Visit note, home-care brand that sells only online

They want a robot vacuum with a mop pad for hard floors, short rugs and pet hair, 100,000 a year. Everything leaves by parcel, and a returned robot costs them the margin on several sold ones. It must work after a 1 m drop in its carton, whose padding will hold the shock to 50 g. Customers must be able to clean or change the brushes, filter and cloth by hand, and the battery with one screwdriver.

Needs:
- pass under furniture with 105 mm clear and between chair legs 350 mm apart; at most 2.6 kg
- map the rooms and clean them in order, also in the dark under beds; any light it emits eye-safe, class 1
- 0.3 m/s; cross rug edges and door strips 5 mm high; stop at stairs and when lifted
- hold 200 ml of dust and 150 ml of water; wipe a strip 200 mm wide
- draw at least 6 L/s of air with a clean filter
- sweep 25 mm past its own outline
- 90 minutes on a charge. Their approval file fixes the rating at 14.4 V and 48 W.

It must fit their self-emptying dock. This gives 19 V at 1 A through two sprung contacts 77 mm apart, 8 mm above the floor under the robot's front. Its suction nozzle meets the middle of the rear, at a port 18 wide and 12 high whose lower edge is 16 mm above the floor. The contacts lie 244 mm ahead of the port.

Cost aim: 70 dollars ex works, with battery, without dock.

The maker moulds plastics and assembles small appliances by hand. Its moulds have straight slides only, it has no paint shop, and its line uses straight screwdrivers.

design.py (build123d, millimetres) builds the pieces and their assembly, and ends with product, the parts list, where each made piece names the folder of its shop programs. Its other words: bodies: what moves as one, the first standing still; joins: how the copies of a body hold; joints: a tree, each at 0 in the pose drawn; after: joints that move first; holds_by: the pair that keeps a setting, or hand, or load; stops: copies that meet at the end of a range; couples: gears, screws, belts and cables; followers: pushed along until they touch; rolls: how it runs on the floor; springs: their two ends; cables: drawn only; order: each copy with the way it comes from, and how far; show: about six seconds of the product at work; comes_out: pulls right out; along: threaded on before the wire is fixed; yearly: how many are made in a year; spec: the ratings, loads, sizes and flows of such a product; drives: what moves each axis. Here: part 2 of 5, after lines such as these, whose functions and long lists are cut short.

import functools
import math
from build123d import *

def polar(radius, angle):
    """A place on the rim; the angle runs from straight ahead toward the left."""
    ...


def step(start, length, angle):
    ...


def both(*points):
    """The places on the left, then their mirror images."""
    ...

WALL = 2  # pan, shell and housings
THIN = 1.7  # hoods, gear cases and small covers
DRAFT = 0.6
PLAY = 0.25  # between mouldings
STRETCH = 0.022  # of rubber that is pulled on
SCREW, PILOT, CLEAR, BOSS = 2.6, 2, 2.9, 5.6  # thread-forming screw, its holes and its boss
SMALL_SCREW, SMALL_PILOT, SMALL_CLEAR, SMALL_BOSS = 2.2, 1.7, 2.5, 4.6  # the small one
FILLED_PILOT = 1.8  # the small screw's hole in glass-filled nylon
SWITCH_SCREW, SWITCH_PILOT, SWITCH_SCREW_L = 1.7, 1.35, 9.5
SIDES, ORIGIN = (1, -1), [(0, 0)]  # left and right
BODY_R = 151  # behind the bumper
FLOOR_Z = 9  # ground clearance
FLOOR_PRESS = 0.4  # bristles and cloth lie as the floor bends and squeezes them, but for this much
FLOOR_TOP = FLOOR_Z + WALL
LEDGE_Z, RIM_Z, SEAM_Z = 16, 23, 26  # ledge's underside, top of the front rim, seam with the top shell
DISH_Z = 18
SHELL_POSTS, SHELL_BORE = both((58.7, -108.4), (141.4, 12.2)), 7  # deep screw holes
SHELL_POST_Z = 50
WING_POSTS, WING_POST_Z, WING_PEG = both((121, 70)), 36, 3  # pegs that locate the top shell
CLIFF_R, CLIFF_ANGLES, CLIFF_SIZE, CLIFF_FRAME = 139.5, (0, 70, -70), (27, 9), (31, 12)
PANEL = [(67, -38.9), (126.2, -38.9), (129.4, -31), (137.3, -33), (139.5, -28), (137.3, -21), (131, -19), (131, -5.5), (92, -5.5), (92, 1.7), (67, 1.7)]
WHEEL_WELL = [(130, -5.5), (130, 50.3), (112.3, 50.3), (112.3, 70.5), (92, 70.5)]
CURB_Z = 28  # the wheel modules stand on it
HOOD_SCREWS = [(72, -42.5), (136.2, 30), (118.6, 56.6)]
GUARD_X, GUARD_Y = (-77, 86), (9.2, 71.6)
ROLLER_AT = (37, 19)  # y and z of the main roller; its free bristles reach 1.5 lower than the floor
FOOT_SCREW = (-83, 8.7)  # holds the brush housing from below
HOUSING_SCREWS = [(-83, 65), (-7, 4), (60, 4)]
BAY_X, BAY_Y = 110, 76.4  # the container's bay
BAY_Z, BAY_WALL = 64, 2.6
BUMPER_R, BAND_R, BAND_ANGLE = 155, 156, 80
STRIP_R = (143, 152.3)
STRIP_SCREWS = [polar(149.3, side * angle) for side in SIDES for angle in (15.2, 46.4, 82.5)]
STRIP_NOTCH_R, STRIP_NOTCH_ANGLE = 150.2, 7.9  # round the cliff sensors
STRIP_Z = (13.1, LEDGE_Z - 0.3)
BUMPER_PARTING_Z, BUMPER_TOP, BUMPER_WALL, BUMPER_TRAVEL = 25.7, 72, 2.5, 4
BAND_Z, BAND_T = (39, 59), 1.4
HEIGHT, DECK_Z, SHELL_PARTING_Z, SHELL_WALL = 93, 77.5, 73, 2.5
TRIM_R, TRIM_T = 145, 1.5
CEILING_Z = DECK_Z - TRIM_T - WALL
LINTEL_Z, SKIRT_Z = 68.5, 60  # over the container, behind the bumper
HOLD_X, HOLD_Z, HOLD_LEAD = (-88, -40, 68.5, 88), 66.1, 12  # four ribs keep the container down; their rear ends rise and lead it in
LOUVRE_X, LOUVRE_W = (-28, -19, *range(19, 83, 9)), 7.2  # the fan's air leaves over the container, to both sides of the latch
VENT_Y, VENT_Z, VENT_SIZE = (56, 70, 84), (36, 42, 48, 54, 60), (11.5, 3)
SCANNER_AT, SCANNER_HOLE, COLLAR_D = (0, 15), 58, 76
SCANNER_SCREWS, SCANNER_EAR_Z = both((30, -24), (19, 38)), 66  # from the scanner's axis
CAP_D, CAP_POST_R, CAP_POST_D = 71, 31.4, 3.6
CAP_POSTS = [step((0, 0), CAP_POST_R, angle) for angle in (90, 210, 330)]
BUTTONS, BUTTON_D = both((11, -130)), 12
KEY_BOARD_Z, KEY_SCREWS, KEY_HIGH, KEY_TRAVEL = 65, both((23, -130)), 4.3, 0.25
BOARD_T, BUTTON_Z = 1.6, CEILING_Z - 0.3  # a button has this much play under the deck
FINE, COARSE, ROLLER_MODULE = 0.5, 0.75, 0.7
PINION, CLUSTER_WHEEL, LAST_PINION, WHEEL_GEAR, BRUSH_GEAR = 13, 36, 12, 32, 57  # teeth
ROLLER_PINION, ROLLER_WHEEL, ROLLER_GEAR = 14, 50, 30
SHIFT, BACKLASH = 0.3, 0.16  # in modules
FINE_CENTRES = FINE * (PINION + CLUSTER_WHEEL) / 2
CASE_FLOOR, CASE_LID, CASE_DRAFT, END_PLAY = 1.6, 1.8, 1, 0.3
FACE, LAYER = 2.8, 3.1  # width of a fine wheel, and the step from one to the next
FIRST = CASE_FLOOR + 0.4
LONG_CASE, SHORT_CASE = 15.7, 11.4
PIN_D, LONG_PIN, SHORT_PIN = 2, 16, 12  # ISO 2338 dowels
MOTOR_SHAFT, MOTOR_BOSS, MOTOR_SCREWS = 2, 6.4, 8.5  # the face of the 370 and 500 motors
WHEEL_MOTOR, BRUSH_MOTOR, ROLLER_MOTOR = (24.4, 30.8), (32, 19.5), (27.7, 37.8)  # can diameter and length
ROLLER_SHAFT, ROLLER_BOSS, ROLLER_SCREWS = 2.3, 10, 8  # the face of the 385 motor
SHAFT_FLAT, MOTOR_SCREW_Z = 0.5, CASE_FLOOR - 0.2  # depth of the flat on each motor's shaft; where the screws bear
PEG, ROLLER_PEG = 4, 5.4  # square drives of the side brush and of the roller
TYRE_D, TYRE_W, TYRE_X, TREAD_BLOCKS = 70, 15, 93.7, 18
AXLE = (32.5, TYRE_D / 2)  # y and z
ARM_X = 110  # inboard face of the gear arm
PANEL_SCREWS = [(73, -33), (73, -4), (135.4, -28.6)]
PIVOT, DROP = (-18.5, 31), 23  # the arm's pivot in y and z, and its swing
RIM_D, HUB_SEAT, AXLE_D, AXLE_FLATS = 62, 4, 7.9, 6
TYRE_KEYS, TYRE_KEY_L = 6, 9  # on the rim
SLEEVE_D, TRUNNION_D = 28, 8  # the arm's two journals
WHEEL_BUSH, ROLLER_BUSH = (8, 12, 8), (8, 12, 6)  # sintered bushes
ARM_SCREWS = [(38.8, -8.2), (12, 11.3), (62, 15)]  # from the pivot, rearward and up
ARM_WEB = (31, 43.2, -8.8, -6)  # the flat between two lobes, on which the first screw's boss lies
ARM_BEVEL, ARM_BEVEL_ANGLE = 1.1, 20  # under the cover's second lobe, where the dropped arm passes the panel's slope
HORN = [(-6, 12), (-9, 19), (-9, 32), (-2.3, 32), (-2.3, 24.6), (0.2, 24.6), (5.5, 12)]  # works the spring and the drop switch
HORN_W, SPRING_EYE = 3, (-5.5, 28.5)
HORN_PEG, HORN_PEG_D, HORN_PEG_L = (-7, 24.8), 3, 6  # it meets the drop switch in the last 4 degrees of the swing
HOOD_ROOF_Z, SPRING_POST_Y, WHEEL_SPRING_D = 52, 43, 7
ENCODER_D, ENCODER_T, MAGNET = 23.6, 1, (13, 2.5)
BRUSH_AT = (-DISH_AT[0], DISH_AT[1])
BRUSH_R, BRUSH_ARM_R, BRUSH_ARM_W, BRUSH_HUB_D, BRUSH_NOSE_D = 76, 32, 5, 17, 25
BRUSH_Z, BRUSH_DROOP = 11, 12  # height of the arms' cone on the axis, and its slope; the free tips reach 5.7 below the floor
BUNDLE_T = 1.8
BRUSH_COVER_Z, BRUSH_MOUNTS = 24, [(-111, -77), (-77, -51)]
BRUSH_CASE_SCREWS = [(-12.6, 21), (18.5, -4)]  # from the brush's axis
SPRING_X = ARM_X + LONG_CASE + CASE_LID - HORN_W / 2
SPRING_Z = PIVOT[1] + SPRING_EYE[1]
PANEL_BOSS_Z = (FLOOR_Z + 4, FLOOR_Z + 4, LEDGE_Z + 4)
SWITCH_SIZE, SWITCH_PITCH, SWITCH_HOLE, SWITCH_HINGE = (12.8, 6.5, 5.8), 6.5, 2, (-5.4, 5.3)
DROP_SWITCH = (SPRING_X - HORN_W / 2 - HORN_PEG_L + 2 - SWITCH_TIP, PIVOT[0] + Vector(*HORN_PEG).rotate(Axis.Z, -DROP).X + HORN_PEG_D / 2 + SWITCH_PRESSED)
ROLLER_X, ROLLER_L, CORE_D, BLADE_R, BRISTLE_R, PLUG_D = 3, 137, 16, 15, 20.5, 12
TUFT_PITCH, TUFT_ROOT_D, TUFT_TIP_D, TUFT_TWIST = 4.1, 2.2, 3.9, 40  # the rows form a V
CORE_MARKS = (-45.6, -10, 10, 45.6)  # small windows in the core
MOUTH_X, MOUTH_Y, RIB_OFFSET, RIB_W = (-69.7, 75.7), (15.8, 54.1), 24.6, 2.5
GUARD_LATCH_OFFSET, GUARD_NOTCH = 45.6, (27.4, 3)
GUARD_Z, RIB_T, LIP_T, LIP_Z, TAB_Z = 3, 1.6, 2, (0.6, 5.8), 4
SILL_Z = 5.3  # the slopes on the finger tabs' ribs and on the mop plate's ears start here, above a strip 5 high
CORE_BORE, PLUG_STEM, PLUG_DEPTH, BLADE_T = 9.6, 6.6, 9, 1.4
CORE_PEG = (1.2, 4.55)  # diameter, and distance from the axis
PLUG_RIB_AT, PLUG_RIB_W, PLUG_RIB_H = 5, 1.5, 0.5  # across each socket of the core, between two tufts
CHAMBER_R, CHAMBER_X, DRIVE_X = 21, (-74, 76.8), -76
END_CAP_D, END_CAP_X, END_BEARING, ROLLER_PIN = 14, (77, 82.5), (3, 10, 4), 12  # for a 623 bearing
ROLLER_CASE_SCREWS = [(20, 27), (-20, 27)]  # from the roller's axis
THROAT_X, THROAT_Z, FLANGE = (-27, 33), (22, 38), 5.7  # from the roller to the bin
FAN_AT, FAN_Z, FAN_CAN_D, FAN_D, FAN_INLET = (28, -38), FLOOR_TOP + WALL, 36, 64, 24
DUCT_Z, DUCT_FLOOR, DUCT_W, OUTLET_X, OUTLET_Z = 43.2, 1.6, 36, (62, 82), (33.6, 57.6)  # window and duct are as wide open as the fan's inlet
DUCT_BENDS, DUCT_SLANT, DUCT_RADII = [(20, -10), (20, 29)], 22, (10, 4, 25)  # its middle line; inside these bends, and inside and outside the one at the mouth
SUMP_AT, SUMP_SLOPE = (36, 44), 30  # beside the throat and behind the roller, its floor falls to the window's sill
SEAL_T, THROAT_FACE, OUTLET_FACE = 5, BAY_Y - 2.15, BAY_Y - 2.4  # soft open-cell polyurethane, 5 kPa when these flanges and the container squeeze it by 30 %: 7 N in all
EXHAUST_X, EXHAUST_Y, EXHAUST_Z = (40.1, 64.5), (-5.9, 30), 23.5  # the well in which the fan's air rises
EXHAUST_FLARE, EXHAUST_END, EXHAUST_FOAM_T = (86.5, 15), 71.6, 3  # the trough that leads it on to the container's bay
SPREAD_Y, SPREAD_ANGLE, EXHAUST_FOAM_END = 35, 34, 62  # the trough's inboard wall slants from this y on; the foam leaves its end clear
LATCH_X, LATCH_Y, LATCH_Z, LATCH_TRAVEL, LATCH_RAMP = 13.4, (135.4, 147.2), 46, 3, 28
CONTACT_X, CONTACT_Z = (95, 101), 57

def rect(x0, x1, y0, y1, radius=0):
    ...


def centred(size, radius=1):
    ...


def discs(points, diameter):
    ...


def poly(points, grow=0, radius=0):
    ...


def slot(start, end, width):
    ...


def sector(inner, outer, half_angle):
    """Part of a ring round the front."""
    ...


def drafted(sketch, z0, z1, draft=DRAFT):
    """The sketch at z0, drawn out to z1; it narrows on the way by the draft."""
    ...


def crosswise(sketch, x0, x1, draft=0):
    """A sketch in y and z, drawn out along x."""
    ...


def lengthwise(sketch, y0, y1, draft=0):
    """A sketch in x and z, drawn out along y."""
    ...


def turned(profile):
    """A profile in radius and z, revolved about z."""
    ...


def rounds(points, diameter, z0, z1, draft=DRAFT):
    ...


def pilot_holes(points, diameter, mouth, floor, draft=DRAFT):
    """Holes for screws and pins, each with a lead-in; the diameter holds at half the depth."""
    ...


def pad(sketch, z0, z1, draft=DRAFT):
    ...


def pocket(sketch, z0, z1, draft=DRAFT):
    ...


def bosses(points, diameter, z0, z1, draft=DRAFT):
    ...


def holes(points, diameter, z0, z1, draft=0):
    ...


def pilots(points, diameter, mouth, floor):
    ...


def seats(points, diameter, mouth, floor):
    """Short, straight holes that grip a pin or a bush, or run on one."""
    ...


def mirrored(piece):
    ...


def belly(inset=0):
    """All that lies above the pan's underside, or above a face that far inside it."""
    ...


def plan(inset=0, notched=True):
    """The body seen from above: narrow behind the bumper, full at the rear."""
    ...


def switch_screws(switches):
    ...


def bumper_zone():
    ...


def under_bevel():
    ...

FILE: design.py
def make_bumper_strip():
    with BuildSketch() as outline:
        Circle(STRIP_R[1])
        Circle(STRIP_R[0], mode=Mode.SUBTRACT)
        add(bumper_zone(), mode=Mode.INTERSECT)
        for angle in CLIFF_ANGLES:
            add(sector(130, STRIP_NOTCH_R, STRIP_NOTCH_ANGLE), rotation=angle, mode=Mode.SUBTRACT)
        fillet([v for v in outline.vertices() if abs(math.hypot(v.X, v.Y) - STRIP_NOTCH_R) < 0.01], 4.5)
        fillet([v for v in outline.vertices() if abs(math.hypot(v.X, v.Y) - STRIP_R[0]) < 0.01 and v.Y < -20], 2)
    with BuildPart() as strip:
        pad(outline.sketch, STRIP_Z[1], STRIP_Z[0])
        add(under_bevel(), mode=Mode.SUBTRACT)
        holes(STRIP_SCREWS, 4.5, STRIP_Z[0], STRIP_Z[0] + 1.4)
        holes(STRIP_SCREWS, SMALL_CLEAR, *STRIP_Z)
    return strip.part


def make_infrared_band():
    """It lies on the bumper's drafted face and covers its three windows."""
    lean = math.tan(math.radians(DRAFT))
    low, high = (BUMPER_R - (z - BUMPER_PARTING_Z) * lean for z in BAND_Z)
    with BuildPart() as band:
        add(turned(poly([(low, BAND_Z[0]), (low + BAND_T, BAND_Z[0]), (high + BAND_T, BAND_Z[1]), (high, BAND_Z[1])])))
        add(drafted(sector(140, BAND_R + 5, BAND_ANGLE), *BAND_Z), mode=Mode.INTERSECT)
    return band.part


# Top shell

def around_scanner(points):
    return [(SCANNER_AT[0] + x, SCANNER_AT[1] + y) for x, y in points]


def vent_cutters(side):
    run = (VENT_SIZE[0] - VENT_SIZE[1]) / 2
    slots = [crosswise(slot((y - run, z), (y + run, z), VENT_SIZE[1]), side * 112, side * 150, -DRAFT) for y in VENT_Y for z in VENT_Z]
    return Compound(slots) - rounds(ORIGIN, 2 * (BODY_R - SHELL_WALL - 1), 0, DECK_Z, 0)


def louvres():
    return [drafted(rect(x - LOUVRE_W / 2, x + LOUVRE_W / 2, 110, 160), LINTEL_Z, SHELL_PARTING_Z - 0.3) for x in LOUVRE_X]


def spread(y, inset=0):
    """A place on the exhaust's slanted wall."""
    return EXHAUST_X[0] + inset - (y - SPREAD_Y) * math.tan(math.radians(SPREAD_ANGLE)), y


def make_top_shell():
    level, recess, root = SHELL_PARTING_Z, DECK_Z - TRIM_T, CEILING_Z + 0.5
    front, wall = EXHAUST_END + 0.3, spread(EXHAUST_END + 2, 1)[0]
    ends = {x: math.sqrt((BODY_R - 1.5) ** 2 - x * x) for x in HOLD_X}
    ribs = [rect(x - 0.7, x + 0.7, front, end) for x, end in ends.items()]
    ribs += [slot(spread(front + 0.7, 1), spread(BODY_R, 1), 1.4) & discs(ORIGIN, 2 * (BODY_R - 1.5))]  # leads the fan's air on to the louvres
    ribs += [rect(x0, x1, front + 1, front + 2.5) for x0, x1 in ((-104, wall), (HOLD_X[-1], 104))]
    ribs += [rect(-10, 10, LATCH_Y[1] - 0.1, BODY_R - 1.5)]  # the latch's catch
    runners = [crosswise(poly([(front, LINTEL_Z), (front, HOLD_Z), (ends[x] - HOLD_LEAD, HOLD_Z), (ends[x] - 1, LINTEL_Z)]), x - 1, x + 1)
               & drafted(rect(x - 0.6, x + 0.6, front + 0.1, BODY_R), LINTEL_Z, HOLD_Z) for x in HOLD_X]
    lead_in = poly([(BODY_R - 2.2, LINTEL_Z), step((BODY_R - 2.2, LINTEL_Z), 4, LATCH_RAMP), (BODY_R + 2, LINTEL_Z - 1), (BODY_R - 2.2, LINTEL_Z - 1)])
    with BuildPart() as shell:
        bosses(ORIGIN, 2 * BODY_R, level, DECK_Z)
        fillet(shell.edges().group_by(Axis.Z)[-1], 3)
        holes(ORIGIN, 2 * (TRIM_R + PLAY), DECK_Z, recess)
        pocket(plan(SHELL_WALL, notched=False), level, CEILING_Z)
        pad(plan(notched=False) - plan(SHELL_WALL, notched=False), level, SEAM_Z)
        pocket(sector(120, 160, 81), SEAM_Z, SKIRT_Z)
        pocket(rect(-BAY_X - BAY_WALL - 0.5, BAY_X + BAY_WALL + 0.5, BAY_Y, 160), SEAM_Z, LINTEL_Z)
        add(louvres(), mode=Mode.SUBTRACT)
        add([*(drafted(rib, root, LINTEL_Z) for rib in ribs), *runners, *(drafted(rect(side * 64, side * 65.4, -100, -10), root, CEILING_Z - 4) for side in SIDES),
             drafted(rect(*CONTACT_X, BAY_Y - 2.6, BAY_Y - 0.8), root, CONTACT_Z + 3),  # keeps the pump's contacts down
             drafted(discs([SCANNER_AT], COLLAR_D) - discs([SCANNER_AT], COLLAR_D - 2 * THIN), recess - 0.5, DECK_Z + 2.5),
             rounds(SHELL_POSTS, BOSS + 0.6, root, SHELL_POST_Z), rounds(WING_POSTS, BOSS + 1.2, root, WING_POST_Z), rounds(WING_POSTS, WING_PEG, WING_POST_Z, WING_POST_Z - 4, 2),
             rounds(around_scanner(SCANNER_SCREWS), BOSS, root, SCANNER_EAR_Z), rounds(KEY_SCREWS, SMALL_BOSS, root, KEY_BOARD_Z + BOARD_T)])
        add([pilot_holes(SHELL_POSTS, PILOT, SHELL_POST_Z, SHELL_POST_Z + 9), rounds(SHELL_POSTS, 3.2, recess, SHELL_POST_Z + 9),
             rounds(WING_POSTS, 4.2, recess, WING_POST_Z + WALL),
             pilot_holes(around_scanner(SCANNER_SCREWS), PILOT, SCANNER_EAR_Z, root), pilot_holes(KEY_SCREWS, SMALL_PILOT, KEY_BOARD_Z + BOARD_T, CEILING_Z),
             *(rounds(points, diameter, CEILING_Z, recess, 0) for points, diameter in (([SCANNER_AT], SCANNER_HOLE), (around_scanner(CAP_POSTS), SWITCH_HOLE), (BUTTONS, BUTTON_D + 2 * PLAY))),
             crosswise(lead_in, -LATCH_X, LATCH_X), *(vent_cutters(side) for side in SIDES)], mode=Mode.SUBTRACT)
    return shell.part


def make_top_trim():
    with BuildPart() as trim:
        bosses(ORIGIN, 2 * TRIM_R, 0, TRIM_T, 0)
        holes([SCANNER_AT], COLLAR_D + 2 * PLAY, 0, TRIM_T)
        holes(BUTTONS, BUTTON_D + 1, 0, TRIM_T)
    return trim.part


def make_turret_cap():
    """On the scanner's axis, with z as in the robot."""
    rim, foot = HEIGHT - 4, DECK_Z - TRIM_T
    with BuildPart() as cap:
        bosses(ORIGIN, CAP_D, rim, HEIGHT)
        fillet(cap.edges().group_by(Axis.Z)[-1], 2.5)
        holes(ORIGIN, CAP_D - 2 * WALL, rim, HEIGHT - WALL, 10)
        bosses(CAP_POSTS, CAP_POST_D, HEIGHT - 1.5, foot)
        with PolarLocations(CAP_POST_R, 3, 90):  # fins take a knock under low furniture, and stand edge-on to the laser
            pad(rect(0, CAP_D / 2 - CAP_POST_R - 0.8, -0.8, 0.8), HEIGHT - 1.5, foot)
        pilots(CAP_POSTS, SWITCH_PILOT, foot, foot + SWITCH_SCREW_L - 1.5)
    return cap.part


def make_button():
    """It stands on its key. The top of its flange, which keeps it under the deck, lies on z = 0."""
    top, foot = DECK_Z + 0.3 - BUTTON_Z, KEY_BOARD_Z + BOARD_T + KEY_HIGH - BUTTON_Z
    with BuildPart() as button:
        bosses(ORIGIN, BUTTON_D, 0, top)
        fillet(button.edges().group_by(Axis.Z)[-1], 0.6)
        bosses(ORIGIN, BUTTON_D + 2.5, 0, -1.1)
        holes(ORIGIN, BUTTON_D - 3, -1.1, top - 1.5, DRAFT)
        bosses(ORIGIN, 2.6, top - 1, foot)
    return button.part


# Gears

@functools.cache
def gear_outline(module, teeth, shift):
    """Involute teeth, 20 degrees; one of them points along x."""
    pitch, pressure = module * teeth / 2, math.radians(20)
    base, root, tip = pitch * math.cos(pressure), pitch - module * (1.25 - shift), pitch + module * (1 + shift)

    def flank(radius, tooth, side):
        roll = math.acos(min(base / radius, 1))
        half = (math.pi / 2 + 2 * shift * math.tan(pressure) - BACKLASH / 2) / teeth + math.tan(pressure) - pressure - math.tan(roll) + roll
        return step((0, 0), radius, 360 * tooth / teeth + side * math.degrees(half))

    radii = (root, (root + tip) / 2, tip)
    with BuildSketch() as outline:
        add(Face(Wire([edge for tooth in range(teeth) for edge in (
            Edge.make_three_point_arc(*(flank(radius, tooth, -1) for radius in radii)),
            Edge.make_line(flank(tip, tooth, -1), flank(tip, tooth, 1)),
            Edge.make_three_point_arc(*(flank(radius, tooth, 1) for radius in radii[::-1])),
            Edge.make_line(flank(root, tooth, 1), flank(root, tooth + 1, -1)))])))
    return outline.sketch


def motor_pinion(module, teeth, width, shaft):
    with BuildPart() as pinion:
        pad(gear_outline(module, teeth, SHIFT), 0, width, 0)
        seats(ORIGIN, shaft - 0.04, 0, width)
        pad(rect(shaft / 2 - SHAFT_FLAT - 0.01, shaft / 2 + 0.4, -1.3, 1.3), 0.4, width, 0)  # it bears on the shaft's flat
    return pinion.part


def cluster(wheel, pinion, face, length):
    with BuildPart() as gear:
        pad(gear_outline(*wheel, -SHIFT), 0, face, 0)
        pad(gear_outline(*pinion, SHIFT), face, length, 0)
        seats(ORIGIN, PIN_D + 0.12, 0, length)
    return gear.part


def make_motor_pinion():
    return motor_pinion(FINE, PINION, LAYER + 0.3, MOTOR_SHAFT)


def make_cluster_gear():
    return cluster((FINE, CLUSTER_WHEEL), (FINE, PINION), FACE, FACE + LAYER + 0.1)


def make_last_cluster():
    return cluster((FINE, CLUSTER_WHEEL), (COARSE, LAST_PINION), FACE, LONG_CASE - END_PLAY - FIRST - 2 * LAYER)


def make_roller_pinion():
    return motor_pinion(ROLLER_MODULE, ROLLER_PINION, 4, ROLLER_SHAFT)


def make_roller_cluster():
    return cluster((ROLLER_MODULE, ROLLER_WHEEL), (ROLLER_MODULE, ROLLER_PINION), 3.8, SHORT_CASE - CASE_FLOOR - 2 * END_PLAY)


def axle_flats(grow=0):
    return discs(ORIGIN, AXLE_D - 0.2 + grow) & rect(-5, 5, -(AXLE_FLATS + grow) / 2, (AXLE_FLATS + grow) / 2)


def square(size):
    return rect(-size / 2, size / 2, -size / 2, size / 2, 0.4)


def make_wheel_gear():
    """The last gear and the wheel's axle in one, with z as in the gear case."""
    end, journal, face = TYRE_X + HUB_SEAT - ARM_X, 1 - WHEEL_BUSH[2] - 0.4, (FIRST + 3 * LAYER + 0.4, LONG_CASE - END_PLAY)
    with BuildPart() as gear:
        pad(gear_outline(COARSE, WHEEL_GEAR, -SHIFT), *face, 0)
        bosses(ORIGIN, 10, face[0], 1.2)
        bosses(ORIGIN, AXLE_D, 1.2, journal)
        pad(axle_flats(), journal, end)
        pocket(discs(ORIGIN, 18) - discs(ORIGIN, 9), face[1], face[0] + 2)
        holes(ORIGIN, 4.2, face[1], -3, DRAFT)
        pilots(ORIGIN, PILOT, end, -3)
    return gear.part


def make_roller_gear():
    """With z as in the gear case. Its square peg turns the roller, and is short and tapered, so that the roller tilts out."""
    face, journal = (FIRST, SHORT_CASE - 4.6), 1 - ROLLER_BUSH[2] - 0.3
    with BuildPart() as gear:
        pad(gear_outline(ROLLER_MODULE, ROLLER_GEAR, -SHIFT), *face, 0)
        bosses(ORIGIN, 10, face[0], 1.2)
        bosses(ORIGIN, ROLLER_BUSH[0] - 0.15, 1.2, journal)
        pad(square(ROLLER_PEG), journal, journal - 2.7)
        pad(square(ROLLER_PEG - 0.06), journal - 2.7, journal - 4.1, 12)
        pocket(discs(ORIGIN, 12) - discs(ORIGIN, 7), face[1], face[0] + 2.4)
        holes(ORIGIN, 3.2, face[1], journal - 2, DRAFT)
    return gear.part


def brush_peg_levels():
    """Its root, its barb and its tip."""
    root = BRUSH_CASE_Z - DISH_Z + 0.4
    return root, root + 6.5, root + 9


def make_brush_gear():
    """With z as in the gear case; its square peg carries the side brush."""
    low, (nose, barb, tip) = FIRST + 2 * LAYER, brush_peg_levels()
    with BuildPart() as gear:
        pad(gear_outline(FINE, BRUSH_GEAR, -SHIFT), low, low + FACE, 0)
        bosses(ORIGIN, 5.85, low + FACE, nose)
        pad(square(PEG), nose, barb)
        pad(square(PEG + 0.25), barb, tip, 6)  # a barb, which bites into the soft hub
        seats(ORIGIN, PIN_D + 0.12, low, pin_ends(SHORT_CASE, SHORT_PIN)[1] + 0.3)
        holes(ORIGIN, 1.7, low + 1, nose - 0.5, DRAFT)
    return gear.part


def lobes(circles, grow=0):
    with BuildSketch() as outline:
        for centre, radius in circles:
            add(discs([centre], 2 * (radius + grow)))
    return outline.sketch


def case_outline(circles, ears, diameter):
    """The gears' circles and the screw bosses, blended."""
    with BuildSketch() as outline:
        add(lobes(circles, THIN))
        add(discs(ears, diameter))
        offset(amount=1.5)
        offset(amount=-1.5)
    return outline.sketch


def arm_outline():
    return case_outline(ARM_LOBES, ARM_SCREWS, SMALL_BOSS) + rect(*ARM_WEB, 0.6)


def motor_holes(centre, toward, spacing):
    return [step(centre, spacing, toward + turn) for turn in (90, -90)]


def bearing_to(start, end):
    return math.degrees(math.atan2(end[1] - start[1], end[0] - start[0]))


def meshed(centres, meshes):
    """The angle of each gear, from the motor to the output, at which all teeth stand in their gaps."""
    angles = [0]
    for here, there, (driving, driven) in list(zip(centres, centres[1:], meshes))[::-1]:
        line = bearing_to(there, here)
        angles.insert(0, line + 180 + ((line - angles[0]) * driven - 180) / driving)
    return angles


def pin_ends(depth, length):
    low = (depth + CASE_LID - length) / 2
    return low - 0.05, low + length + 0.05


def arm_axes():
    """Motor, three clusters and the wheel, from the pivot rearward and up."""
    wheel = (AXLE[0] - PIVOT[0], AXLE[1] - PIVOT[1])
    first, second = step((0, 0), FINE_CENTRES, -7), step((0, 0), 2 * FINE_CENTRES, -7)
    span, last = math.dist(second, wheel), COARSE * (LAST_PINION + WHEEL_GEAR) / 2
    lift = math.degrees(math.acos((FINE_CENTRES ** 2 + span ** 2 - last ** 2) / (2 * FINE_CENTRES * span)))
    return [(0, 0), first, second, step(second, FINE_CENTRES, bearing_to(second, wheel) + lift), wheel]


def brush_axes():
    """Motor, two clusters and the brush; x is the robot's, y points forward."""
    second = (0, FINE * (PINION + BRUSH_GEAR) / 2)
    first = step(second, FINE_CENTRES, 15)
    return [step(first, FINE_CENTRES, -78), first, second, (0, 0)]


def roller_axes():
    """Motor, cluster and roller, one above the other."""
    middle = ROLLER_MODULE * (ROLLER_PINION + ROLLER_GEAR) / 2
    return [(0, middle + ROLLER_MODULE * (ROLLER_PINION + ROLLER_WHEEL) / 2), (0, middle), (0, 0)]


ARM_AXES, BRUSH_AXES, ROLLER_AXES = arm_axes(), brush_axes(), roller_axes()
ARM_LOBES = list(zip(ARM_AXES, (11.4, 10.1, 10.1, 10.1, 13.2)))
BRUSH_LOBES = list(zip(BRUSH_AXES, (11.4, 10.1, 10.1, 15.3)))
ROLLER_LOBES = list(zip(ROLLER_AXES, (11.4, 18.7, 11.7)))
ARM_MESHES = [(PINION, CLUSTER_WHEEL)] * 3 + [(LAST_PINION, WHEEL_GEAR)]
BRUSH_MESHES = [(PINION, CLUSTER_WHEEL)] * 2 + [(PINION, BRUSH_GEAR)]
ROLLER_MESHES = [(ROLLER_PINION, ROLLER_WHEEL), (ROLLER_PINION, ROLLER_GEAR)]
ARM_MOTOR_TURN, BRUSH_MOTOR_TURN = bearing_to(*ARM_AXES[:2]), bearing_to(*BRUSH_AXES[:2])
BRUSH_CASE_Z = BRUSH_COVER_Z + CASE_LID + SHORT_CASE


def cluster_seats(axes, depth, length):
    """Bosses on a case's floor, each as high as its gear lies."""
    for level, centre in enumerate(axes):
        top = FIRST + level * LAYER - 0.1
        bosses([centre], 4.6, CASE_FLOOR - 0.5, top)
        pilots([centre], PIN_D + 0.07, top, pin_ends(depth, length)[0])


def cluster_stops(motor, axes, depth, length):
    """Bosses under a cover, which keep the motor's pinion on its shaft and the gears in their layers."""
    bosses([motor], 2.4, depth + 0.5, FIRST + LAYER + 0.8)
    for level, centre in enumerate(axes):
        end = min(FIRST + level * LAYER + FACE + LAYER + 0.1 + PLAY, depth)
        if level < 2 and end < depth - 0.5:
            bosses([centre], 4.6, depth + 0.5, end)
        else:
            end = depth
        seats([centre], PIN_D + 0.05, end, pin_ends(depth, length)[1])


def motor_seat(centre, toward, spacing, boss):
    """Holes for a motor's boss and for its two screws, which have a locking patch."""
    holes([centre], boss + 0.1, 0, CASE_FLOOR)
    holes(motor_holes(centre, toward, spacing), CLEAR, 0, CASE_FLOOR)
    holes(motor_holes(centre, toward, spacing), 5.15, CASE_FLOOR + 1, MOTOR_SCREW_Z)


def bush_seat(centre, bush):
    """A nose outside the floor, with a shoulder for the bush."""
    bosses([centre], bush[1] + 3.4, 0, 1 - bush[2], CASE_DRAFT)
    seats([centre], bush[1] - 0.1, 1 - bush[2], 1)
    holes([centre], bush[1] - 1.6, 0, CASE_FLOOR)


# Wheel modules

@functools.cache
def make_left_gear_case():
    """The swing arm. The motor's face lies on z = 0, its axis is the pivot."""
    with BuildPart() as case:
        pad(arm_outline(), 0, LONG_CASE, CASE_DRAFT)
        bosses(ORIGIN, SLEEVE_D, 0, CASE_FLOOR, CASE_DRAFT)
        pad(discs(ORIGIN, SLEEVE_D) - discs(ORIGIN, WHEEL_MOTOR[0] + 0.2), 0, -12, CASE_DRAFT)
        pocket(lobes(ARM_LOBES), LONG_CASE, CASE_FLOOR, CASE_DRAFT)
        cluster_seats(ARM_AXES[1:4], LONG_CASE, LONG_PIN)
        bush_seat(ARM_AXES[4], WHEEL_BUSH)
        motor_seat(ARM_AXES[0], ARM_MOTOR_TURN, MOTOR_SCREWS, MOTOR_BOSS)
        pilots(ARM_SCREWS, FILLED_PILOT, LONG_CASE, 1.2)
    return case.part


def make_right_gear_case():
    return mirrored(make_left_gear_case())


@functools.cache
def make_left_gear_cover():
    outside, lobe = LONG_CASE + CASE_LID, ARM_LOBES[1][1] + THIN
    with BuildPart() as bevel:
        add(turned(poly([(lobe - 2 * ARM_BEVEL, outside + ARM_BEVEL), (lobe + ARM_BEVEL, outside + ARM_BEVEL), (lobe + ARM_BEVEL, outside - 2 * ARM_BEVEL)])))
        add(drafted(sector(lobe / 2, 2 * lobe, ARM_BEVEL_ANGLE), outside + ARM_BEVEL, LONG_CASE, CASE_DRAFT), mode=Mode.INTERSECT)
    with BuildPart() as cover:
        pad(arm_outline(), LONG_CASE, outside)
        add(bevel.part.moved(Location(ARM_AXES[1])), mode=Mode.SUBTRACT)
        pad(poly(HORN, radius=0.8) + rect(-5, 4.5, 10, 13), LONG_CASE, outside)
        pad(poly(HORN, radius=0.8) & rect(-20, 20, 14.5, 40), LONG_CASE, outside - HORN_W)
        bosses([HORN_PEG], HORN_PEG_D, outside - HORN_W, outside - HORN_W - HORN_PEG_L)
        bosses(ORIGIN, TRUNNION_D, outside, outside + 2.4, 0)
        bosses(ARM_AXES[4:], 4.05, LONG_CASE, LONG_CASE - 5)
        cluster_stops(ARM_AXES[0], ARM_AXES[1:4], LONG_CASE, LONG_PIN)
        holes(ORIGIN, TRUNNION_D - 3.4, outside + 2.4, outside)
        holes(ARM_SCREWS, SMALL_CLEAR, LONG_CASE, outside)
        holes([SPRING_EYE], 2, outside - HORN_W, outside)
    return cover.part


def make_right_gear_cover():
    return mirrored(make_left_gear_cover())


def make_wheel_hub():
    """Its inboard face lies on z = 0."""
    seat = ARM_X - TYRE_X + 1 - WHEEL_BUSH[2] - 0.4
    with BuildPart() as hub:
        for way in SIDES:
            bosses(ORIGIN, RIM_D, TYRE_W / 2, (1 + way) * TYRE_W / 2)
            with PolarLocations(RIM_D / 2, TYRE_KEYS):  # they keep the tyre from turning and from walking off
                pad(rect(-0.5, 0.8, -1.2, 1.2), TYRE_W / 2, (TYRE_W + way * TYRE_KEY_L) / 2)
        holes(ORIGIN, RIM_D - 2 * WALL, TYRE_W, THIN, CASE_DRAFT)
        with PolarLocations(0, 6):
            pad(rect(9, RIM_D / 2 - 1.5, -0.7, 0.7), 1, 7, CASE_DRAFT)
        pad(discs(ORIGIN, 20) - discs(ORIGIN, 16.6), 1, 13, CASE_DRAFT)  # keeps hair from the bush
        bosses(ORIGIN, 11.4, 1, seat)
        pocket(axle_flats(0.1), seat, HUB_SEAT)
        holes(ORIGIN, 7, 0, HUB_SEAT - 1.6)
        holes(ORIGIN, CLEAR, 0, HUB_SEAT)
    return hub.part


def make_tyre():
    """Two rows of staggered blocks."""
    pitch, middle = 360 / TREAD_BLOCKS, TYRE_W / 2
    with BuildSketch() as row:
        Circle(TYRE_D / 2 - 1.8)
        with PolarLocations(0, TREAD_BLOCKS):
            add(poly([polar(radius, turn * pitch) for radius, turn in ((32, -0.33), (36, -0.24), (36, 0.24), (32, 0.33))]))
        Circle(TYRE_D / 2, mode=Mode.INTERSECT)
    with BuildPart() as tyre:
        pad(row.sketch, middle, 0)
        pad(row.sketch.rotate(Axis.Z, pitch / 2), middle, TYRE_W)
        holes(ORIGIN, RIM_D * (1 - STRETCH), 0, TYRE_W, DRAFT)
        with PolarLocations(RIM_D / 2, TYRE_KEYS):
            pocket(rect(-1, 0.85, -1.25, 1.25), (TYRE_W - TYRE_KEY_L) / 2 - 0.1, (TYRE_W + TYRE_KEY_L) / 2 + 0.1, 0)
    return tyre.part


def horn_slot():
    """Its rear end is the stop of the dropped wheel; the horn's peg goes in through a notch at its front end."""
    front, reach = PIVOT[0] + HORN[1][0] - 0.6, Vector(*HORN[-2]).rotate(Axis.Z, -DROP).X
    outside = ARM_X + LONG_CASE + CASE_LID
    notch = rect(outside - HORN_W - HORN_PEG_L - 0.4, outside, front, PIVOT[0] + HORN_PEG[0] + HORN_PEG_D / 2 + 0.4)
    return rect(outside - HORN_W - 0.4, outside + 0.4, front, PIVOT[0] + reach) + notch


def spring_hook_room():
    return drafted(rect(SPRING_X - 1.6, SPRING_X + 1.6, SPRING_POST_Y + 3, SPRING_POST_Y + 5.6), HOOD_ROOF_Z, SPRING_Z + 1, 0)

def arch(centre, radius, x0, x1, foot):
    """A half-round vault across the robot, on drafted walls that stand at foot."""
    with BuildPart() as vault:
        add(crosswise(discs([centre], 2 * radius), x0 - 1, x1 + 1))
        add(crosswise(poly([(centre[0] + side * (radius + (centre[1] - z) * math.tan(math.radians(DRAFT))), z) for side, z in ((1, centre[1]), (1, foot), (-1, foot), (-1, centre[1]))]), x0 - 1, x1 + 1))
        add(drafted(rect(x0, x1, centre[0] - radius - 5, centre[0] + radius + 5), foot, centre[1] + radius + 1), mode=Mode.INTERSECT)
    return vault.part


@functools.cache
def make_left_wheel_hood():
    """The upper half of a wheel module, with x, y and z as in the robot."""
    (outer, _), (_, case_y), (tyre_x, _), _, (inner, _) = WHEEL_WELL
    front, roof, motor_x = PANEL[0][1], HOOD_ROOF_Z + THIN, ARM_X - WHEEL_MOTOR[1]
    flange = [(67, front), (outer, front), (outer, -32), (137, -31), (137, -25), (outer, -22), *WHEEL_WELL[1:], *PANEL[9:]]
    encoder = (motor_x - 9, motor_x + 1.3, PIVOT[0] - ENCODER_D / 2 - 0.4, PIVOT[0] + ENCODER_D / 2 + 0.4)
    well = rect(ARM_X - 0.7, outer + 0.2, front, case_y, 0.8)
    with BuildPart() as hood:
        pad(poly(flange, THIN) + [slot(at, step(at, 4, bearing_to(at, (ARM_X, AXLE[0]))), 7) for at in HOOD_SCREWS], CURB_Z, CURB_Z + WALL)
        pad(rect(ARM_X - 0.7 - THIN, outer + 0.2 + THIN, front - THIN, case_y + THIN, 2), CURB_Z, roof)
        add(arch(AXLE, TYRE_D / 2 + 1.8 + THIN, inner - THIN, tyre_x + THIN, CURB_Z))
        add(arch(PIVOT, SLEEVE_D / 2 + PLAY + THIN, motor_x, ARM_X, CURB_Z))
        pad(rect(encoder[0] - THIN, encoder[1] + THIN, encoder[2] - THIN, encoder[3] + THIN, 2), CURB_Z, PIVOT[1] + 16.5 + THIN)
        pocket(well, CURB_Z, HOOD_ROOF_Z)
        add(arch(AXLE, TYRE_D / 2 + 1.8, inner, tyre_x, CURB_Z), mode=Mode.SUBTRACT)
        add(arch(PIVOT, SLEEVE_D / 2 + PLAY, motor_x + THIN - 1, ARM_X, CURB_Z), mode=Mode.SUBTRACT)
        pocket(rect(*encoder, 0.8), CURB_Z, PIVOT[1] + 16.5)
        pocket(rect(inner + 0.2, ARM_X, PIVOT[0] + 11, PIVOT[0] + 17), CURB_Z, AXLE[1] + 2.5)  # where the two vaults meet
        # Outer bearing, and the rib that the arm bears on
        pad(rect(outer - 2.1, outer + 0.8, PIVOT[0] - 6, PIVOT[0] + 6), HOOD_ROOF_Z + 0.5, PIVOT[1] + 0.2)
        add(crosswise(discs([PIVOT], TRUNNION_D + PLAY), outer - 3, outer + 1) & drafted(well, CURB_Z, HOOD_ROOF_Z), mode=Mode.SUBTRACT)
        pad(rect(ARM_X + 5, ARM_X + 13, AXLE[0] - 1, AXLE[0] + 1), HOOD_ROOF_Z + 0.5, AXLE[1] + ARM_LOBES[4][1] + THIN - 0.08)
        # Spring hook, switch bosses and the ways through the roof
        pad(rect(SPRING_X - 1.4, SPRING_X + 1.4, SPRING_POST_Y, SPRING_POST_Y + 5), roof - 0.5, SPRING_Z + 3.5)
        pad(rect(SPRING_X - 1.3, SPRING_X + 1.3, SPRING_POST_Y - 2.4, SPRING_POST_Y + 1), roof - 0.5, SPRING_Z - 1.2)
        add(spring_hook_room(), mode=Mode.SUBTRACT)
        bosses(switch_screws([DROP_SWITCH]), 3.8, HOOD_ROOF_Z + 0.5, roof - 5.6)
        pad(rect(ARM_X - 1.2, DROP_SWITCH[0] - SWITCH_PITCH / 2, DROP_SWITCH[1] - 1, DROP_SWITCH[1] + 1), HOOD_ROOF_Z + 0.5, roof - 5.2)
        pilots(switch_screws([DROP_SWITCH]), SWITCH_PILOT, roof, roof - 4.4)
        pocket(horn_slot(), HOOD_ROOF_Z, roof, 0)
        pocket(rect(encoder[0] + 1, encoder[1] - 2, PIVOT[0] - 5, PIVOT[0] + 9, 1), PIVOT[1] + 16, PIVOT[1] + 20, 0)
        for at, foot in zip(PANEL_SCREWS, PANEL_BOSS_Z):
            bosses([at], SMALL_BOSS, CURB_Z + 0.5, foot)
            pilots([at], SMALL_PILOT, foot, CURB_Z)
        holes(HOOD_SCREWS, CLEAR, CURB_Z, CURB_Z + WALL)
    return hood.part


def make_right_wheel_hood():
    return mirrored(make_left_wheel_hood())


@functools.cache
def make_left_wheel_panel():
    """The lower half of a wheel module: a piece of the pan's skin that carries the arm's two saddles."""
    outer, rear = WHEEL_WELL[0]
    with BuildPart() as skin:
        pad(poly(PANEL, -PLAY), 0, 40, 0)
        add(belly(), mode=Mode.INTERSECT)
        add(belly(WALL), mode=Mode.SUBTRACT)
    with BuildPart() as panel:
        pad(rect(ARM_X - 9, ARM_X - 6.6, PIVOT[0] - 12.3, PIVOT[0] + 12.3), FLOOR_Z + 0.5, PIVOT[1] - 9)
        pad(rect(outer - 2.2, outer + 0.1, PIVOT[0] - 6, PIVOT[0] + 6), FLOOR_Z + 0.5, PIVOT[1] - 0.2)
        add(crosswise(discs([PIVOT], SLEEVE_D), ARM_X - 12, ARM_X), mode=Mode.SUBTRACT)
        add(crosswise(discs([PIVOT], TRUNNION_D + PLAY), outer - 3, outer + 1), mode=Mode.SUBTRACT)
        for at, top in zip(PANEL_SCREWS, PANEL_BOSS_Z):
            pad(discs([at], 7.6) & poly(PANEL, -PLAY - 0.2), FLOOR_Z + 0.5, top)
        add(belly(WALL / 2), mode=Mode.INTERSECT)
        add(skin.part)
        add(crosswise(poly([(rear, FLOOR_Z + 1), (rear, FLOOR_Z + 4), (rear - 4.5, FLOOR_Z + 4)]), ARM_X - 1.2, outer - 1.5), mode=Mode.SUBTRACT)  # it clears the dropped arm
        for at, top in zip(PANEL_SCREWS, PANEL_BOSS_Z):
            holes([at], 4.6, FLOOR_Z - 1, top - WALL)
            holes([at], SMALL_CLEAR, top - WALL, top)
    return panel.part


def make_right_wheel_panel():
    return mirrored(make_left_wheel_panel())


# Side brush

def brush_mounts():
    return [(x - BRUSH_AT[0], BRUSH_AT[1] - y) for x, y in BRUSH_MOUNTS]


def make_brush_gear_case():
    """The motor's face lies on z = 0; z points down in the robot."""
    with BuildPart() as case:
        pad(case_outline(BRUSH_LOBES, BRUSH_CASE_SCREWS, SMALL_BOSS), 0, SHORT_CASE)
        pocket(lobes(BRUSH_LOBES), SHORT_CASE, CASE_FLOOR)
        cluster_seats(BRUSH_AXES[1:], SHORT_CASE, SHORT_PIN)
        motor_seat(BRUSH_AXES[0], BRUSH_MOTOR_TURN, MOTOR_SCREWS, MOTOR_BOSS)
        pilots(BRUSH_CASE_SCREWS, SMALL_PILOT, SHORT_CASE, 1.2)
    return case.part


def make_brush_gear_cover():
    """Its nose fills the hole in the dish and is the brush's bearing."""
    outside, nose = SHORT_CASE + CASE_LID, BRUSH_CASE_Z - DISH_Z
    with BuildPart() as cover:
        pad(case_outline(BRUSH_LOBES, BRUSH_CASE_SCREWS, SMALL_BOSS), SHORT_CASE, outside)
        for mount in brush_mounts():
            pad(slot(mount, (mount[0] * 0.6, mount[1] * 0.6), 7), SHORT_CASE, outside)
        bosses(ORIGIN, BRUSH_NOSE_D, outside, nose)
        pocket(discs(ORIGIN, BRUSH_NOSE_D - 2 * THIN) - discs(ORIGIN, 9.4), SHORT_CASE, nose - THIN)
        cluster_stops(BRUSH_AXES[0], BRUSH_AXES[1:3], SHORT_CASE, SHORT_PIN)
        seats(ORIGIN, 6.05, SHORT_CASE, nose)
        holes(BRUSH_CASE_SCREWS, SMALL_CLEAR, SHORT_CASE, outside)
        holes(brush_mounts(), SMALL_CLEAR, SHORT_CASE, outside)
    return cover.part


def brush_arm_places():
    """On each arm: z runs out along it from the brush's axis, x lies level."""
    return [Location((0, 0, BRUSH_Z), (0, 0, angle)) * Location((0, 0, 0), (90 + BRUSH_DROOP, 0, 0)) for angle in (0, 120, 240)]


def make_bristle_bundle(bent=True):
    """A flat bundle of nylon filaments that fans out to a ragged tip. It is straight until the floor bends it up; then its last 12 lie flat."""
    root, neck, spread, half = BRUSH_ARM_R - 8, BRUSH_ARM_R + 2, 2.8, BUNDLE_T / 2
    droop = math.radians(BRUSH_DROOP)
    radius = (BRUSH_Z - neck * math.sin(droop) - half + 0.1) / (1 - math.cos(droop))

    def section(along):
        turn = min(max(along - neck, 0) / radius, droop) * bent
        run = along - neck - radius * turn
        return Location((0, radius * (1 - math.cos(turn)) + run * math.sin(turn), neck + radius * math.sin(turn) + run * math.cos(turn)), (-math.degrees(turn), 0, 0))

    with BuildPart() as bundle:
        for along in (root, *(neck + radius * droop * k / 3 for k in range(4)), BRUSH_R):
            with BuildSketch(Plane(section(along))):
                SlotCenterToCenter(2 * (half + (spread - half) * max(along - neck, 0) / (BRUSH_R - neck)), BUNDLE_T)
        loft(ruled=True)
        for x in (-0.75, -0.25, 0.25, 0.75):
            add(lengthwise(poly([(x * spread * 0.85, -9), (x * spread - 0.25, 1), (x * spread + 0.25, 1)]), -2, 2).moved(section(BRUSH_R)), mode=Mode.SUBTRACT)
    return bundle.part


def make_side_brush(bundles=True):
    """Hub and three soft arms, moulded over the bundles; z as in the robot."""
    low, waist, top = BRUSH_Z - 4.8, BRUSH_Z - 1.4, DISH_Z - 0.4
    with BuildPart() as brush:
        bosses(ORIGIN, BRUSH_HUB_D, waist, low)
        bosses(ORIGIN, BRUSH_HUB_D, waist, top - 3)
        with Locations(*brush_arm_places()):
            pad(poly([(BRUSH_ARM_W / 2, 0), (BRUSH_ARM_W / 2 - 0.3, 1.8), (0.3 - BRUSH_ARM_W / 2, 1.8), (-BRUSH_ARM_W / 2, 0), (0.3 - BRUSH_ARM_W / 2, -1.8), (BRUSH_ARM_W / 2 - 0.3, -1.8)]), 7, BRUSH_ARM_R, 0)
            if bundles:
                pocket(slot((-BUNDLE_T / 2, 0), (BUNDLE_T / 2, 0), BUNDLE_T), BRUSH_ARM_R - 8, BRUSH_ARM_R + 1, 0)
        holes(ORIGIN, BRUSH_HUB_D - 3.6, top - 3, low + 2.4, DRAFT)
        bosses(ORIGIN, 8.6, low + 2, top)
        pocket(square(PEG - 0.25), top, top - 9.5)
    return brush.part


# Main roller

def tuft_places():
    """On one half of the core; z runs out along the tuft. No tuft stands where a rib of the guard crosses."""
    count = int(ROLLER_L / 2 // TUFT_PITCH)
    free = [k for k in range(-count, count + 1) if abs(abs(k) * TUFT_PITCH - RIB_OFFSET) > 3]
    return [Location((k * TUFT_PITCH, 0, 0), (TUFT_TWIST * (2 * abs(k) / count - 1), 0, 0)) for k in free]


def make_roller_half(drilled=True):
    """The core is two of these, welded on z = 0; they clamp the blades' beads, and their ribs hold the end plugs."""
    end, outer = ROLLER_L / 2, CORE_D / 2
    with BuildPart() as half:
        add(crosswise(discs(ORIGIN, CORE_D) & rect(-9, 9, 0, 9), -end, end))
        add(drafted(rect(-end, end, -9, 9), 0, 9), mode=Mode.INTERSECT)
        add(crosswise(discs(ORIGIN, CORE_BORE), -end, end) & drafted(rect(PLUG_DEPTH - end, end - PLUG_DEPTH, -9, 9), 0, 9), mode=Mode.SUBTRACT)
        pocket(rect(-end - 1, end + 1, -PLUG_STEM / 2, PLUG_STEM / 2), 0, PLUG_STEM / 2)
        for x, _ in both((end - PLUG_RIB_AT, 0)):
            pad(rect(x - PLUG_RIB_W / 2, x + PLUG_RIB_W / 2, -PLUG_STEM / 2, PLUG_STEM / 2), PLUG_STEM / 2, PLUG_STEM / 2 - PLUG_RIB_H)
        for side in SIDES:
            pocket(rect(-end - 1, end + 1, side * (outer - 2.2), side * (outer + 1)), 0, BLADE_T / 2, 0)
            pocket(rect(-end - 1, end + 1, side * (outer - 2.2), side * (outer - 1.1)), 0, BLADE_T / 2 + 0.6, 0)
        bosses(both((end - PLUG_DEPTH / 2, CORE_PEG[1])), CORE_PEG[0], 0, -1.5)  # they locate the other half
        holes(both((end - PLUG_DEPTH / 2, -CORE_PEG[1])), CORE_PEG[0] + 0.05, 0, 1.8)
        for x in CORE_MARKS:
            pocket(rect(x - 2.5, x + 2.5, -1, 1), outer + 1, outer - 0.8, 0)
        if drilled:
            with Locations(*tuft_places()):
                holes(ORIGIN, TUFT_ROOT_D, outer + 1, 2)
    return half.part


def make_roller_blade():
    end, root = ROLLER_L / 2 - 0.2, CORE_D / 2 - 2.2
    with BuildPart() as blade:
        for side in SIDES:
            pad(rect(-end, end, root, BLADE_R), 0, side * BLADE_T / 2, 0)
            pad(rect(-end, end, root, root + 1.1), 0, side * (BLADE_T / 2 + 0.6), 0)
        for side in SIDES:  # the guard's ribs pass here
            pocket(rect(side * RIB_OFFSET - RIB_W, side * RIB_OFFSET + RIB_W, BLADE_R - 1.6, BLADE_R + 1), -BLADE_T, BLADE_T, 0)
    return blade.part


def make_tuft(reach=BRISTLE_R):
    with BuildPart() as tuft:
        add(turned(poly([(0, 5), (TUFT_ROOT_D / 2 + 0.03, 5), (TUFT_ROOT_D / 2 + 0.03, CORE_D / 2), (TUFT_TIP_D / 2, reach - 0.8), (1, reach - 0.05), (0, reach - 0.05)])))
    return tuft.part


def make_pressed_tuft():
    """The same tuft while it sweeps the floor, which bends its tip; it stands shortened by that much."""
    return make_tuft(ROLLER_AT[1] + FLOOR_PRESS)


def plug_notches():
    """Across two flats of a plug's stem, for the core's ribs."""
    floor, half = PLUG_STEM / 2 - PLUG_RIB_H - PLAY, PLUG_RIB_W / 2 + PLAY
    return [crosswise(rect(side * floor, side * PLUG_STEM, -PLUG_RIB_AT - half, -PLUG_RIB_AT + half), -PLUG_STEM, PLUG_STEM, DRAFT) for side in SIDES]


def end_plug(length):
    """A collar outside the core, which starts on z = 0, and a square stem inside it."""
    with BuildPart() as plug:
        bosses(ORIGIN, PLUG_D, 0, length)
        pad(square(PLUG_STEM - 0.02), 0, 0.5 - PLUG_DEPTH)
        add(plug_notches(), mode=Mode.SUBTRACT)
    return plug.part


def make_drive_plug():
    length = ROLLER_X - ROLLER_L / 2 - (DRIVE_X + ROLLER_BUSH[2])
    with BuildPart() as plug:
        add(end_plug(length))
        pocket(square(ROLLER_PEG + 0.3), length, length - 3.7)
        pocket(centred((ROLLER_PEG + 0.9, ROLLER_PEG + 0.9), 0.7), length, length - 0.4, 45)
        holes(ORIGIN, PLUG_STEM - 3, 0.5 - PLUG_DEPTH, -1, DRAFT)
    return plug.part


def make_idle_plug():
    length = END_CAP_X[0] - ROLLER_X - ROLLER_L / 2
    with BuildPart() as plug:
        add(end_plug(length - 0.7))
        bosses(ORIGIN, 4.8, length - 0.7, length)
        pocket(discs(ORIGIN, PLUG_D - 3) - discs(ORIGIN, 6.4), length - 0.7, 1.8)
        seats(ORIGIN, END_BEARING[0] - 0.08, length, length - 6.5)
        holes(ORIGIN, END_BEARING[0] + 0.5, 0.5 - PLUG_DEPTH, length - 6.5, DRAFT)
    return plug.part


def make_roller_end_cap():
    length = END_CAP_X[1] - END_CAP_X[0]
    with BuildPart() as cap:
        bosses(ORIGIN, END_CAP_D, 0, length)
        seats(ORIGIN, END_BEARING[1] - 0.1, 0, END_BEARING[2])
        holes(ORIGIN, END_BEARING[1] - 2.4, 0, END_BEARING[2] + 0.4)
    return cap.part


def make_roller_gear_case():
    """The motor's face lies on z = 0; z points outboard and y up."""
    with BuildPart() as case:
        pad(lobes(ROLLER_LOBES, THIN - 0.05), CASE_FLOOR, SHORT_CASE, CASE_DRAFT)
        pad(case_outline(ROLLER_LOBES, ROLLER_CASE_SCREWS, 6.4), 0, CASE_FLOOR)
        pocket(lobes(ROLLER_LOBES), SHORT_CASE, CASE_FLOOR)
        cluster_seats(ROLLER_AXES[1:2], SHORT_CASE, SHORT_PIN)
        bush_seat(ROLLER_AXES[2], ROLLER_BUSH)
        motor_seat(ROLLER_AXES[0], 90, ROLLER_SCREWS, ROLLER_BOSS)
        holes(ROLLER_CASE_SCREWS, SMALL_CLEAR, 0, CASE_FLOOR)
    return case.part


def make_roller_gear_cover():
    outside = SHORT_CASE + CASE_LID
    with BuildPart() as cover:
        pad(case_outline(ROLLER_LOBES, ROLLER_CASE_SCREWS, 6.4), SHORT_CASE, outside)
        bosses(ROLLER_CASE_SCREWS, SMALL_BOSS, SHORT_CASE, CASE_FLOOR)
        bosses([(0, -7.6)], 3, SHORT_CASE, SHORT_CASE - 4.6 + PLAY)  # keeps the last gear in its bush
        pilots(ROLLER_CASE_SCREWS, FILLED_PILOT, CASE_FLOOR, SHORT_CASE)
        seats(ROLLER_AXES[1:2], PIN_D + 0.05, SHORT_CASE, pin_ends(SHORT_CASE, SHORT_PIN)[1])
    return cover.part


def throat_room():
    return lengthwise(rect(*THROAT_X, *THROAT_Z, 3), BAY_Y + 40, ROLLER_AT[0], 0.5) & drafted(rect(-80, 80, ROLLER_AT[0] + 5, 200), 0, 60, 0)


def housing_notches():
    """For the drive's nose, and for the end cap."""
    return [arch(ROLLER_AT, ROLLER_BUSH[1] / 2 + 1.85, DRIVE_X - 1, CHAMBER_X[0] + 1, 0), arch(ROLLER_AT, END_CAP_D / 2 + 0.05, CHAMBER_X[1] - 1, END_CAP_X[1] + 0.3, 0)]


def make_brush_housing():
    """With x, y and z as in the robot."""
    (y, level), outer, foot = ROLLER_AT, CHAMBER_R + WALL, GUARD_Z + WALL
    left, face = CHAMBER_X[1] + WALL, THROAT_FACE
    motor = (y, level + ROLLER_AXES[0][1])
    lugs = [(y - u, level + v) for u, v in ROLLER_CASE_SCREWS]
    flange = rect(THROAT_X[0] - FLANGE, THROAT_X[1] + FLANGE, face - 2.4, face)
    with BuildPart() as end_wall:
        pad(rect(DRIVE_X, CHAMBER_X[0], y - 25, y + 25), level, lugs[0][1] + 3)
        add(crosswise(discs([motor], ROLLER_MOTOR[0] + 0.8), DRIVE_X - 1, CHAMBER_X[0] + 1), mode=Mode.SUBTRACT)
        for u, v in lugs:
            add(crosswise(discs([(u, v)], SMALL_CLEAR) + poly([(u - 1.25, v), (u + 1.25, v), (u + 1.35, v + 4), (u - 1.35, v + 4)]), DRIVE_X - 1, CHAMBER_X[0] + 1), mode=Mode.SUBTRACT)
    with BuildPart() as housing:
        add(arch(ROLLER_AT, outer, DRIVE_X, left, level - 0.01) & drafted(rect(-90, 90, 0, 70), level, 60, 0))
        pad(rect(DRIVE_X, left, y - outer, y + outer), level, foot)
        add(end_wall.part)
        add(arch(ROLLER_AT, END_CAP_D / 2 + THIN, left - 1, END_CAP_X[1] + THIN, level - 0.01) & drafted(rect(-90, 90, 0, 70), level, 60, 0))
        pad(rect(left - 1, END_CAP_X[1] + THIN, y - END_CAP_D / 2 - THIN, y + END_CAP_D / 2 + THIN), level, FLOOR_TOP + 3)
        pad(rect(THROAT_X[0] - WALL, THROAT_X[1] + WALL, y + 5, face - 1), level, THROAT_Z[1] + WALL)
        pad(flange, level, BAY_Z)
        pad(flange, level, THROAT_Z[0] - FLANGE)
        for x, at in (*HOUSING_SCREWS[1:],):
            pad(slot((x, at), (x, y - outer - 2), 8), level, level + WALL)
        for (x, at), toward in ((HOUSING_SCREWS[0], y + outer - 1), (FOOT_SCREW, y - outer + 1)):
            pad(slot((x, at), (DRIVE_X + 3, at), 7), level, level + WALL)
            pad(rect(DRIVE_X + 0.3, DRIVE_X + 6.5, at, toward), level, level + WALL)
        bosses([FOOT_SCREW], BOSS, level, FLOOR_Z + 5)
        add(arch(ROLLER_AT, CHAMBER_R, *CHAMBER_X, 0), mode=Mode.SUBTRACT)
        add([throat_room(), *housing_notches()], mode=Mode.SUBTRACT)
        pilots([FOOT_SCREW], PILOT, FLOOR_Z + 5, level + WALL)
        holes(HOUSING_SCREWS, CLEAR, level, level + WALL)
    return housing.part


def guard_notches():
    """Round the two latches, then for the roller's gear case."""
    rear = GUARD_Y[1]
    latches = [drafted(rect(x - GUARD_NOTCH[0] / 2, x + GUARD_NOTCH[0] / 2, rear - GUARD_NOTCH[1], rear + 5), FLOOR_TOP + 0.1, 0, -DRAFT) for x in guard_latches()]
    return [*latches, drafted(rect(GUARD_X[0] - 2, CHAMBER_X[0] + 0.3, ROLLER_AT[0] - CHAMBER_R - 3.6, ROLLER_AT[0] + CHAMBER_R + 2.4), GUARD_Z + WALL, FLOOR_TOP + 0.1, -DRAFT)]


def guard_latches():
    return [ROLLER_X + side * GUARD_LATCH_OFFSET for side in SIDES]


def guard_hairpin_rooms():
    return [drafted(rect(x - 9.7, x + 9.7, GUARD_Y[1] - GUARD_NOTCH[1], GUARD_Y[1] - PLAY - 1.2), FLOOR_TOP + 0.1, FLOOR_TOP + 8.3) for x in guard_latches()]


def guard_tab_rooms():
    return [drafted(rect(x - 7, x + 7, GUARD_Y[1] - 0.3, GUARD_Y[1] + 5), FLOOR_Z - 0.3, FLOOR_TOP + 0.1, -DRAFT) for x in guard_latches()]


def make_brush_guard():
    """With x, y and z as in the robot."""
    (x0, x1), (y0, y1), rim = GUARD_X, GUARD_Y, FLOOR_TOP + 0.1
    root, leaf = y1 - GUARD_NOTCH[1] - 1.4, y1 - PLAY - 1.2

    def tray(inset):
        low = GUARD_Z + min(inset + 0.15, WALL) * (inset > PLAY)
        with BuildSketch() as section:
            with BuildLine():
                Polyline((y1, low + 5.5), (y1, 20), (y0 - 1, 20), (y0 - 1, low + 4), (y0 + 4.5 + inset / 3, low), (y1 - 12, low))
                TangentArc((y1 - 12, low), (y1, low + 5.5), tangent=(1, 0))
            make_face()
        return crosswise(section.sketch, x0 - 1, x1 + 1) & drafted(rect(x0 + inset, x1 - inset, y0 + inset, y1 - inset), rim, 0)

    with BuildPart() as guard:
        add(tray(PLAY))
        add(tray(PLAY + 1.6), mode=Mode.SUBTRACT)
        pad(rect(MOUTH_X[0], MOUTH_X[1], MOUTH_Y[1] - 1, MOUTH_Y[1] + 1.6), GUARD_Z + 1, LIP_Z[1] + 1.2)  # it carries the lip
        pocket(rect(*MOUTH_X, *MOUTH_Y), GUARD_Z, FLOOR_Z, -DRAFT)
        for side in SIDES:
            x = ROLLER_X + side * RIB_OFFSET
            pad(rect(x - RIB_W / 2, x + RIB_W / 2, MOUTH_Y[0] - 1, MOUTH_Y[1] + 1), GUARD_Z, GUARD_Z + RIB_T, 0)
        for x in MOUTH_X:  # seams between the rear apron and the side rails
            add((tray(PLAY) - tray(PLAY).moved(Location((0, 0, 0.25)))) & drafted(rect(x - 0.3, x + 0.3, MOUTH_Y[1] + 0.5, y1 - 1), 0, rim, 0), mode=Mode.SUBTRACT)
        pad(rect(END_CAP_X[0] + 2.3, END_CAP_X[0] + 4.7, ROLLER_AT[0] - 4, ROLLER_AT[0] + 4), GUARD_Z + 1, ROLLER_AT[1] - END_CAP_D / 2)  # holds the end cap up
        for x in guard_latches():
            pad(rect(x - 9.7, x + 9.7, root, root + 1.6), rim, GUARD_Z + 3.2, -DRAFT)
        add(guard_notches(), mode=Mode.SUBTRACT)
        for x in guard_latches():  # a leaf bent like a hairpin, with a barb to each side of its finger tab
            pad(rect(x - 9.7, x + 9.7, root, leaf + 1.2), rim, rim + 9.5)
            pad(rect(x - 9.7, x + 9.7, leaf, leaf + 1.2), rim, FLOOR_Z - 1.8)
            pad(rect(x - 7, x + 7, leaf + 0.2, y1 + 2.2, 0.8), FLOOR_Z - 0.3, FLOOR_Z - 1.8)
            pad(rect(x - 6.8, x + 6.8, y1 + 0.4, y1 + 2.1, 0.7), FLOOR_Z - 1.8, TAB_Z)  # a fingertip finds this rib below the skid wire
            add(crosswise(poly([(y1 - 0.1, SILL_Z + 0.5), (y1 - 0.1, SILL_Z - 2), (y1 + 2.4, SILL_Z - 2)]), x - 7, x + 7), mode=Mode.SUBTRACT)  # its front slides over a strip
            for side in SIDES:
                add(crosswise(poly([(y1 - 1, rim), (y1 + 0.8, rim), (y1 + 0.8, rim + 0.4), (y1 - 1, rim + 3)]), x + side * 7.2, x + side * 9.5))
            add(crosswise(poly([(y0 + 1.6, rim), (y0 - 1.3, rim), (y0 - 1.3, rim + 1.2), (y0 + 0.6, rim + 2.2), (y0 + 1.6, rim + 2.2)]), x - 5, x + 5))  # it is hooked in first
        add(guard_hairpin_rooms(), mode=Mode.SUBTRACT)
    return guard.part


def make_guard_lip():
    """It closes the mouth at the rear, and is notched for the guard's ribs."""
    half, high = (MOUTH_X[1] - MOUTH_X[0]) / 2 - 0.15, LIP_Z[1] - LIP_Z[0]
    notches = [rect(side * RIB_OFFSET - RIB_W / 2 - 0.15, side * RIB_OFFSET + RIB_W / 2 + 0.15, GUARD_Z - LIP_Z[0] - 0.1, high) for side in SIDES]
    return cut_sheet(rect(-half, half, 0, high) - notches, LIP_T)


# Air

def duct_outline(grow=0):
    """From the fan's inlet round the exhaust well to the flange."""
    (x0, x1), (first, second), (inner, lip, outer), half = OUTLET_X, DUCT_BENDS, DUCT_RADII, DUCT_W / 2
    corners = [FAN_AT, first, second, step(second, 100, DUCT_SLANT)]
    with BuildSketch() as run:
        with BuildLine():
            FilletPolyline(*corners, radius=inner + half)
            offset(amount=half + grow)
        make_face()
    with BuildSketch() as outline:
        add(run.sketch)
        add(rect(x0 - grow, x1 + grow, corners[-1][1] - half, 100))
        add(rect(-50, x1 + grow, -100, OUTLET_FACE - 1.15), mode=Mode.INTERSECT)
        for x, radius in ((x0 - grow, lip - grow), (x1 + grow, outer + grow)):
            fillet(outline.vertices().filter_by_position(Axis.X, x - 0.01, x + 0.01).sort_by(Axis.Y)[0], radius)
    return outline.sketch


def duct_sump(lift=0):
    """Two ramps down to the mouth: the underside, or a face that far above it."""
    return drafted(rect(SUMP_AT[0], 130, SUMP_AT[1], 130), DUCT_Z + lift, OUTLET_Z[0] - DUCT_FLOOR + lift, 90 - SUMP_SLOPE)
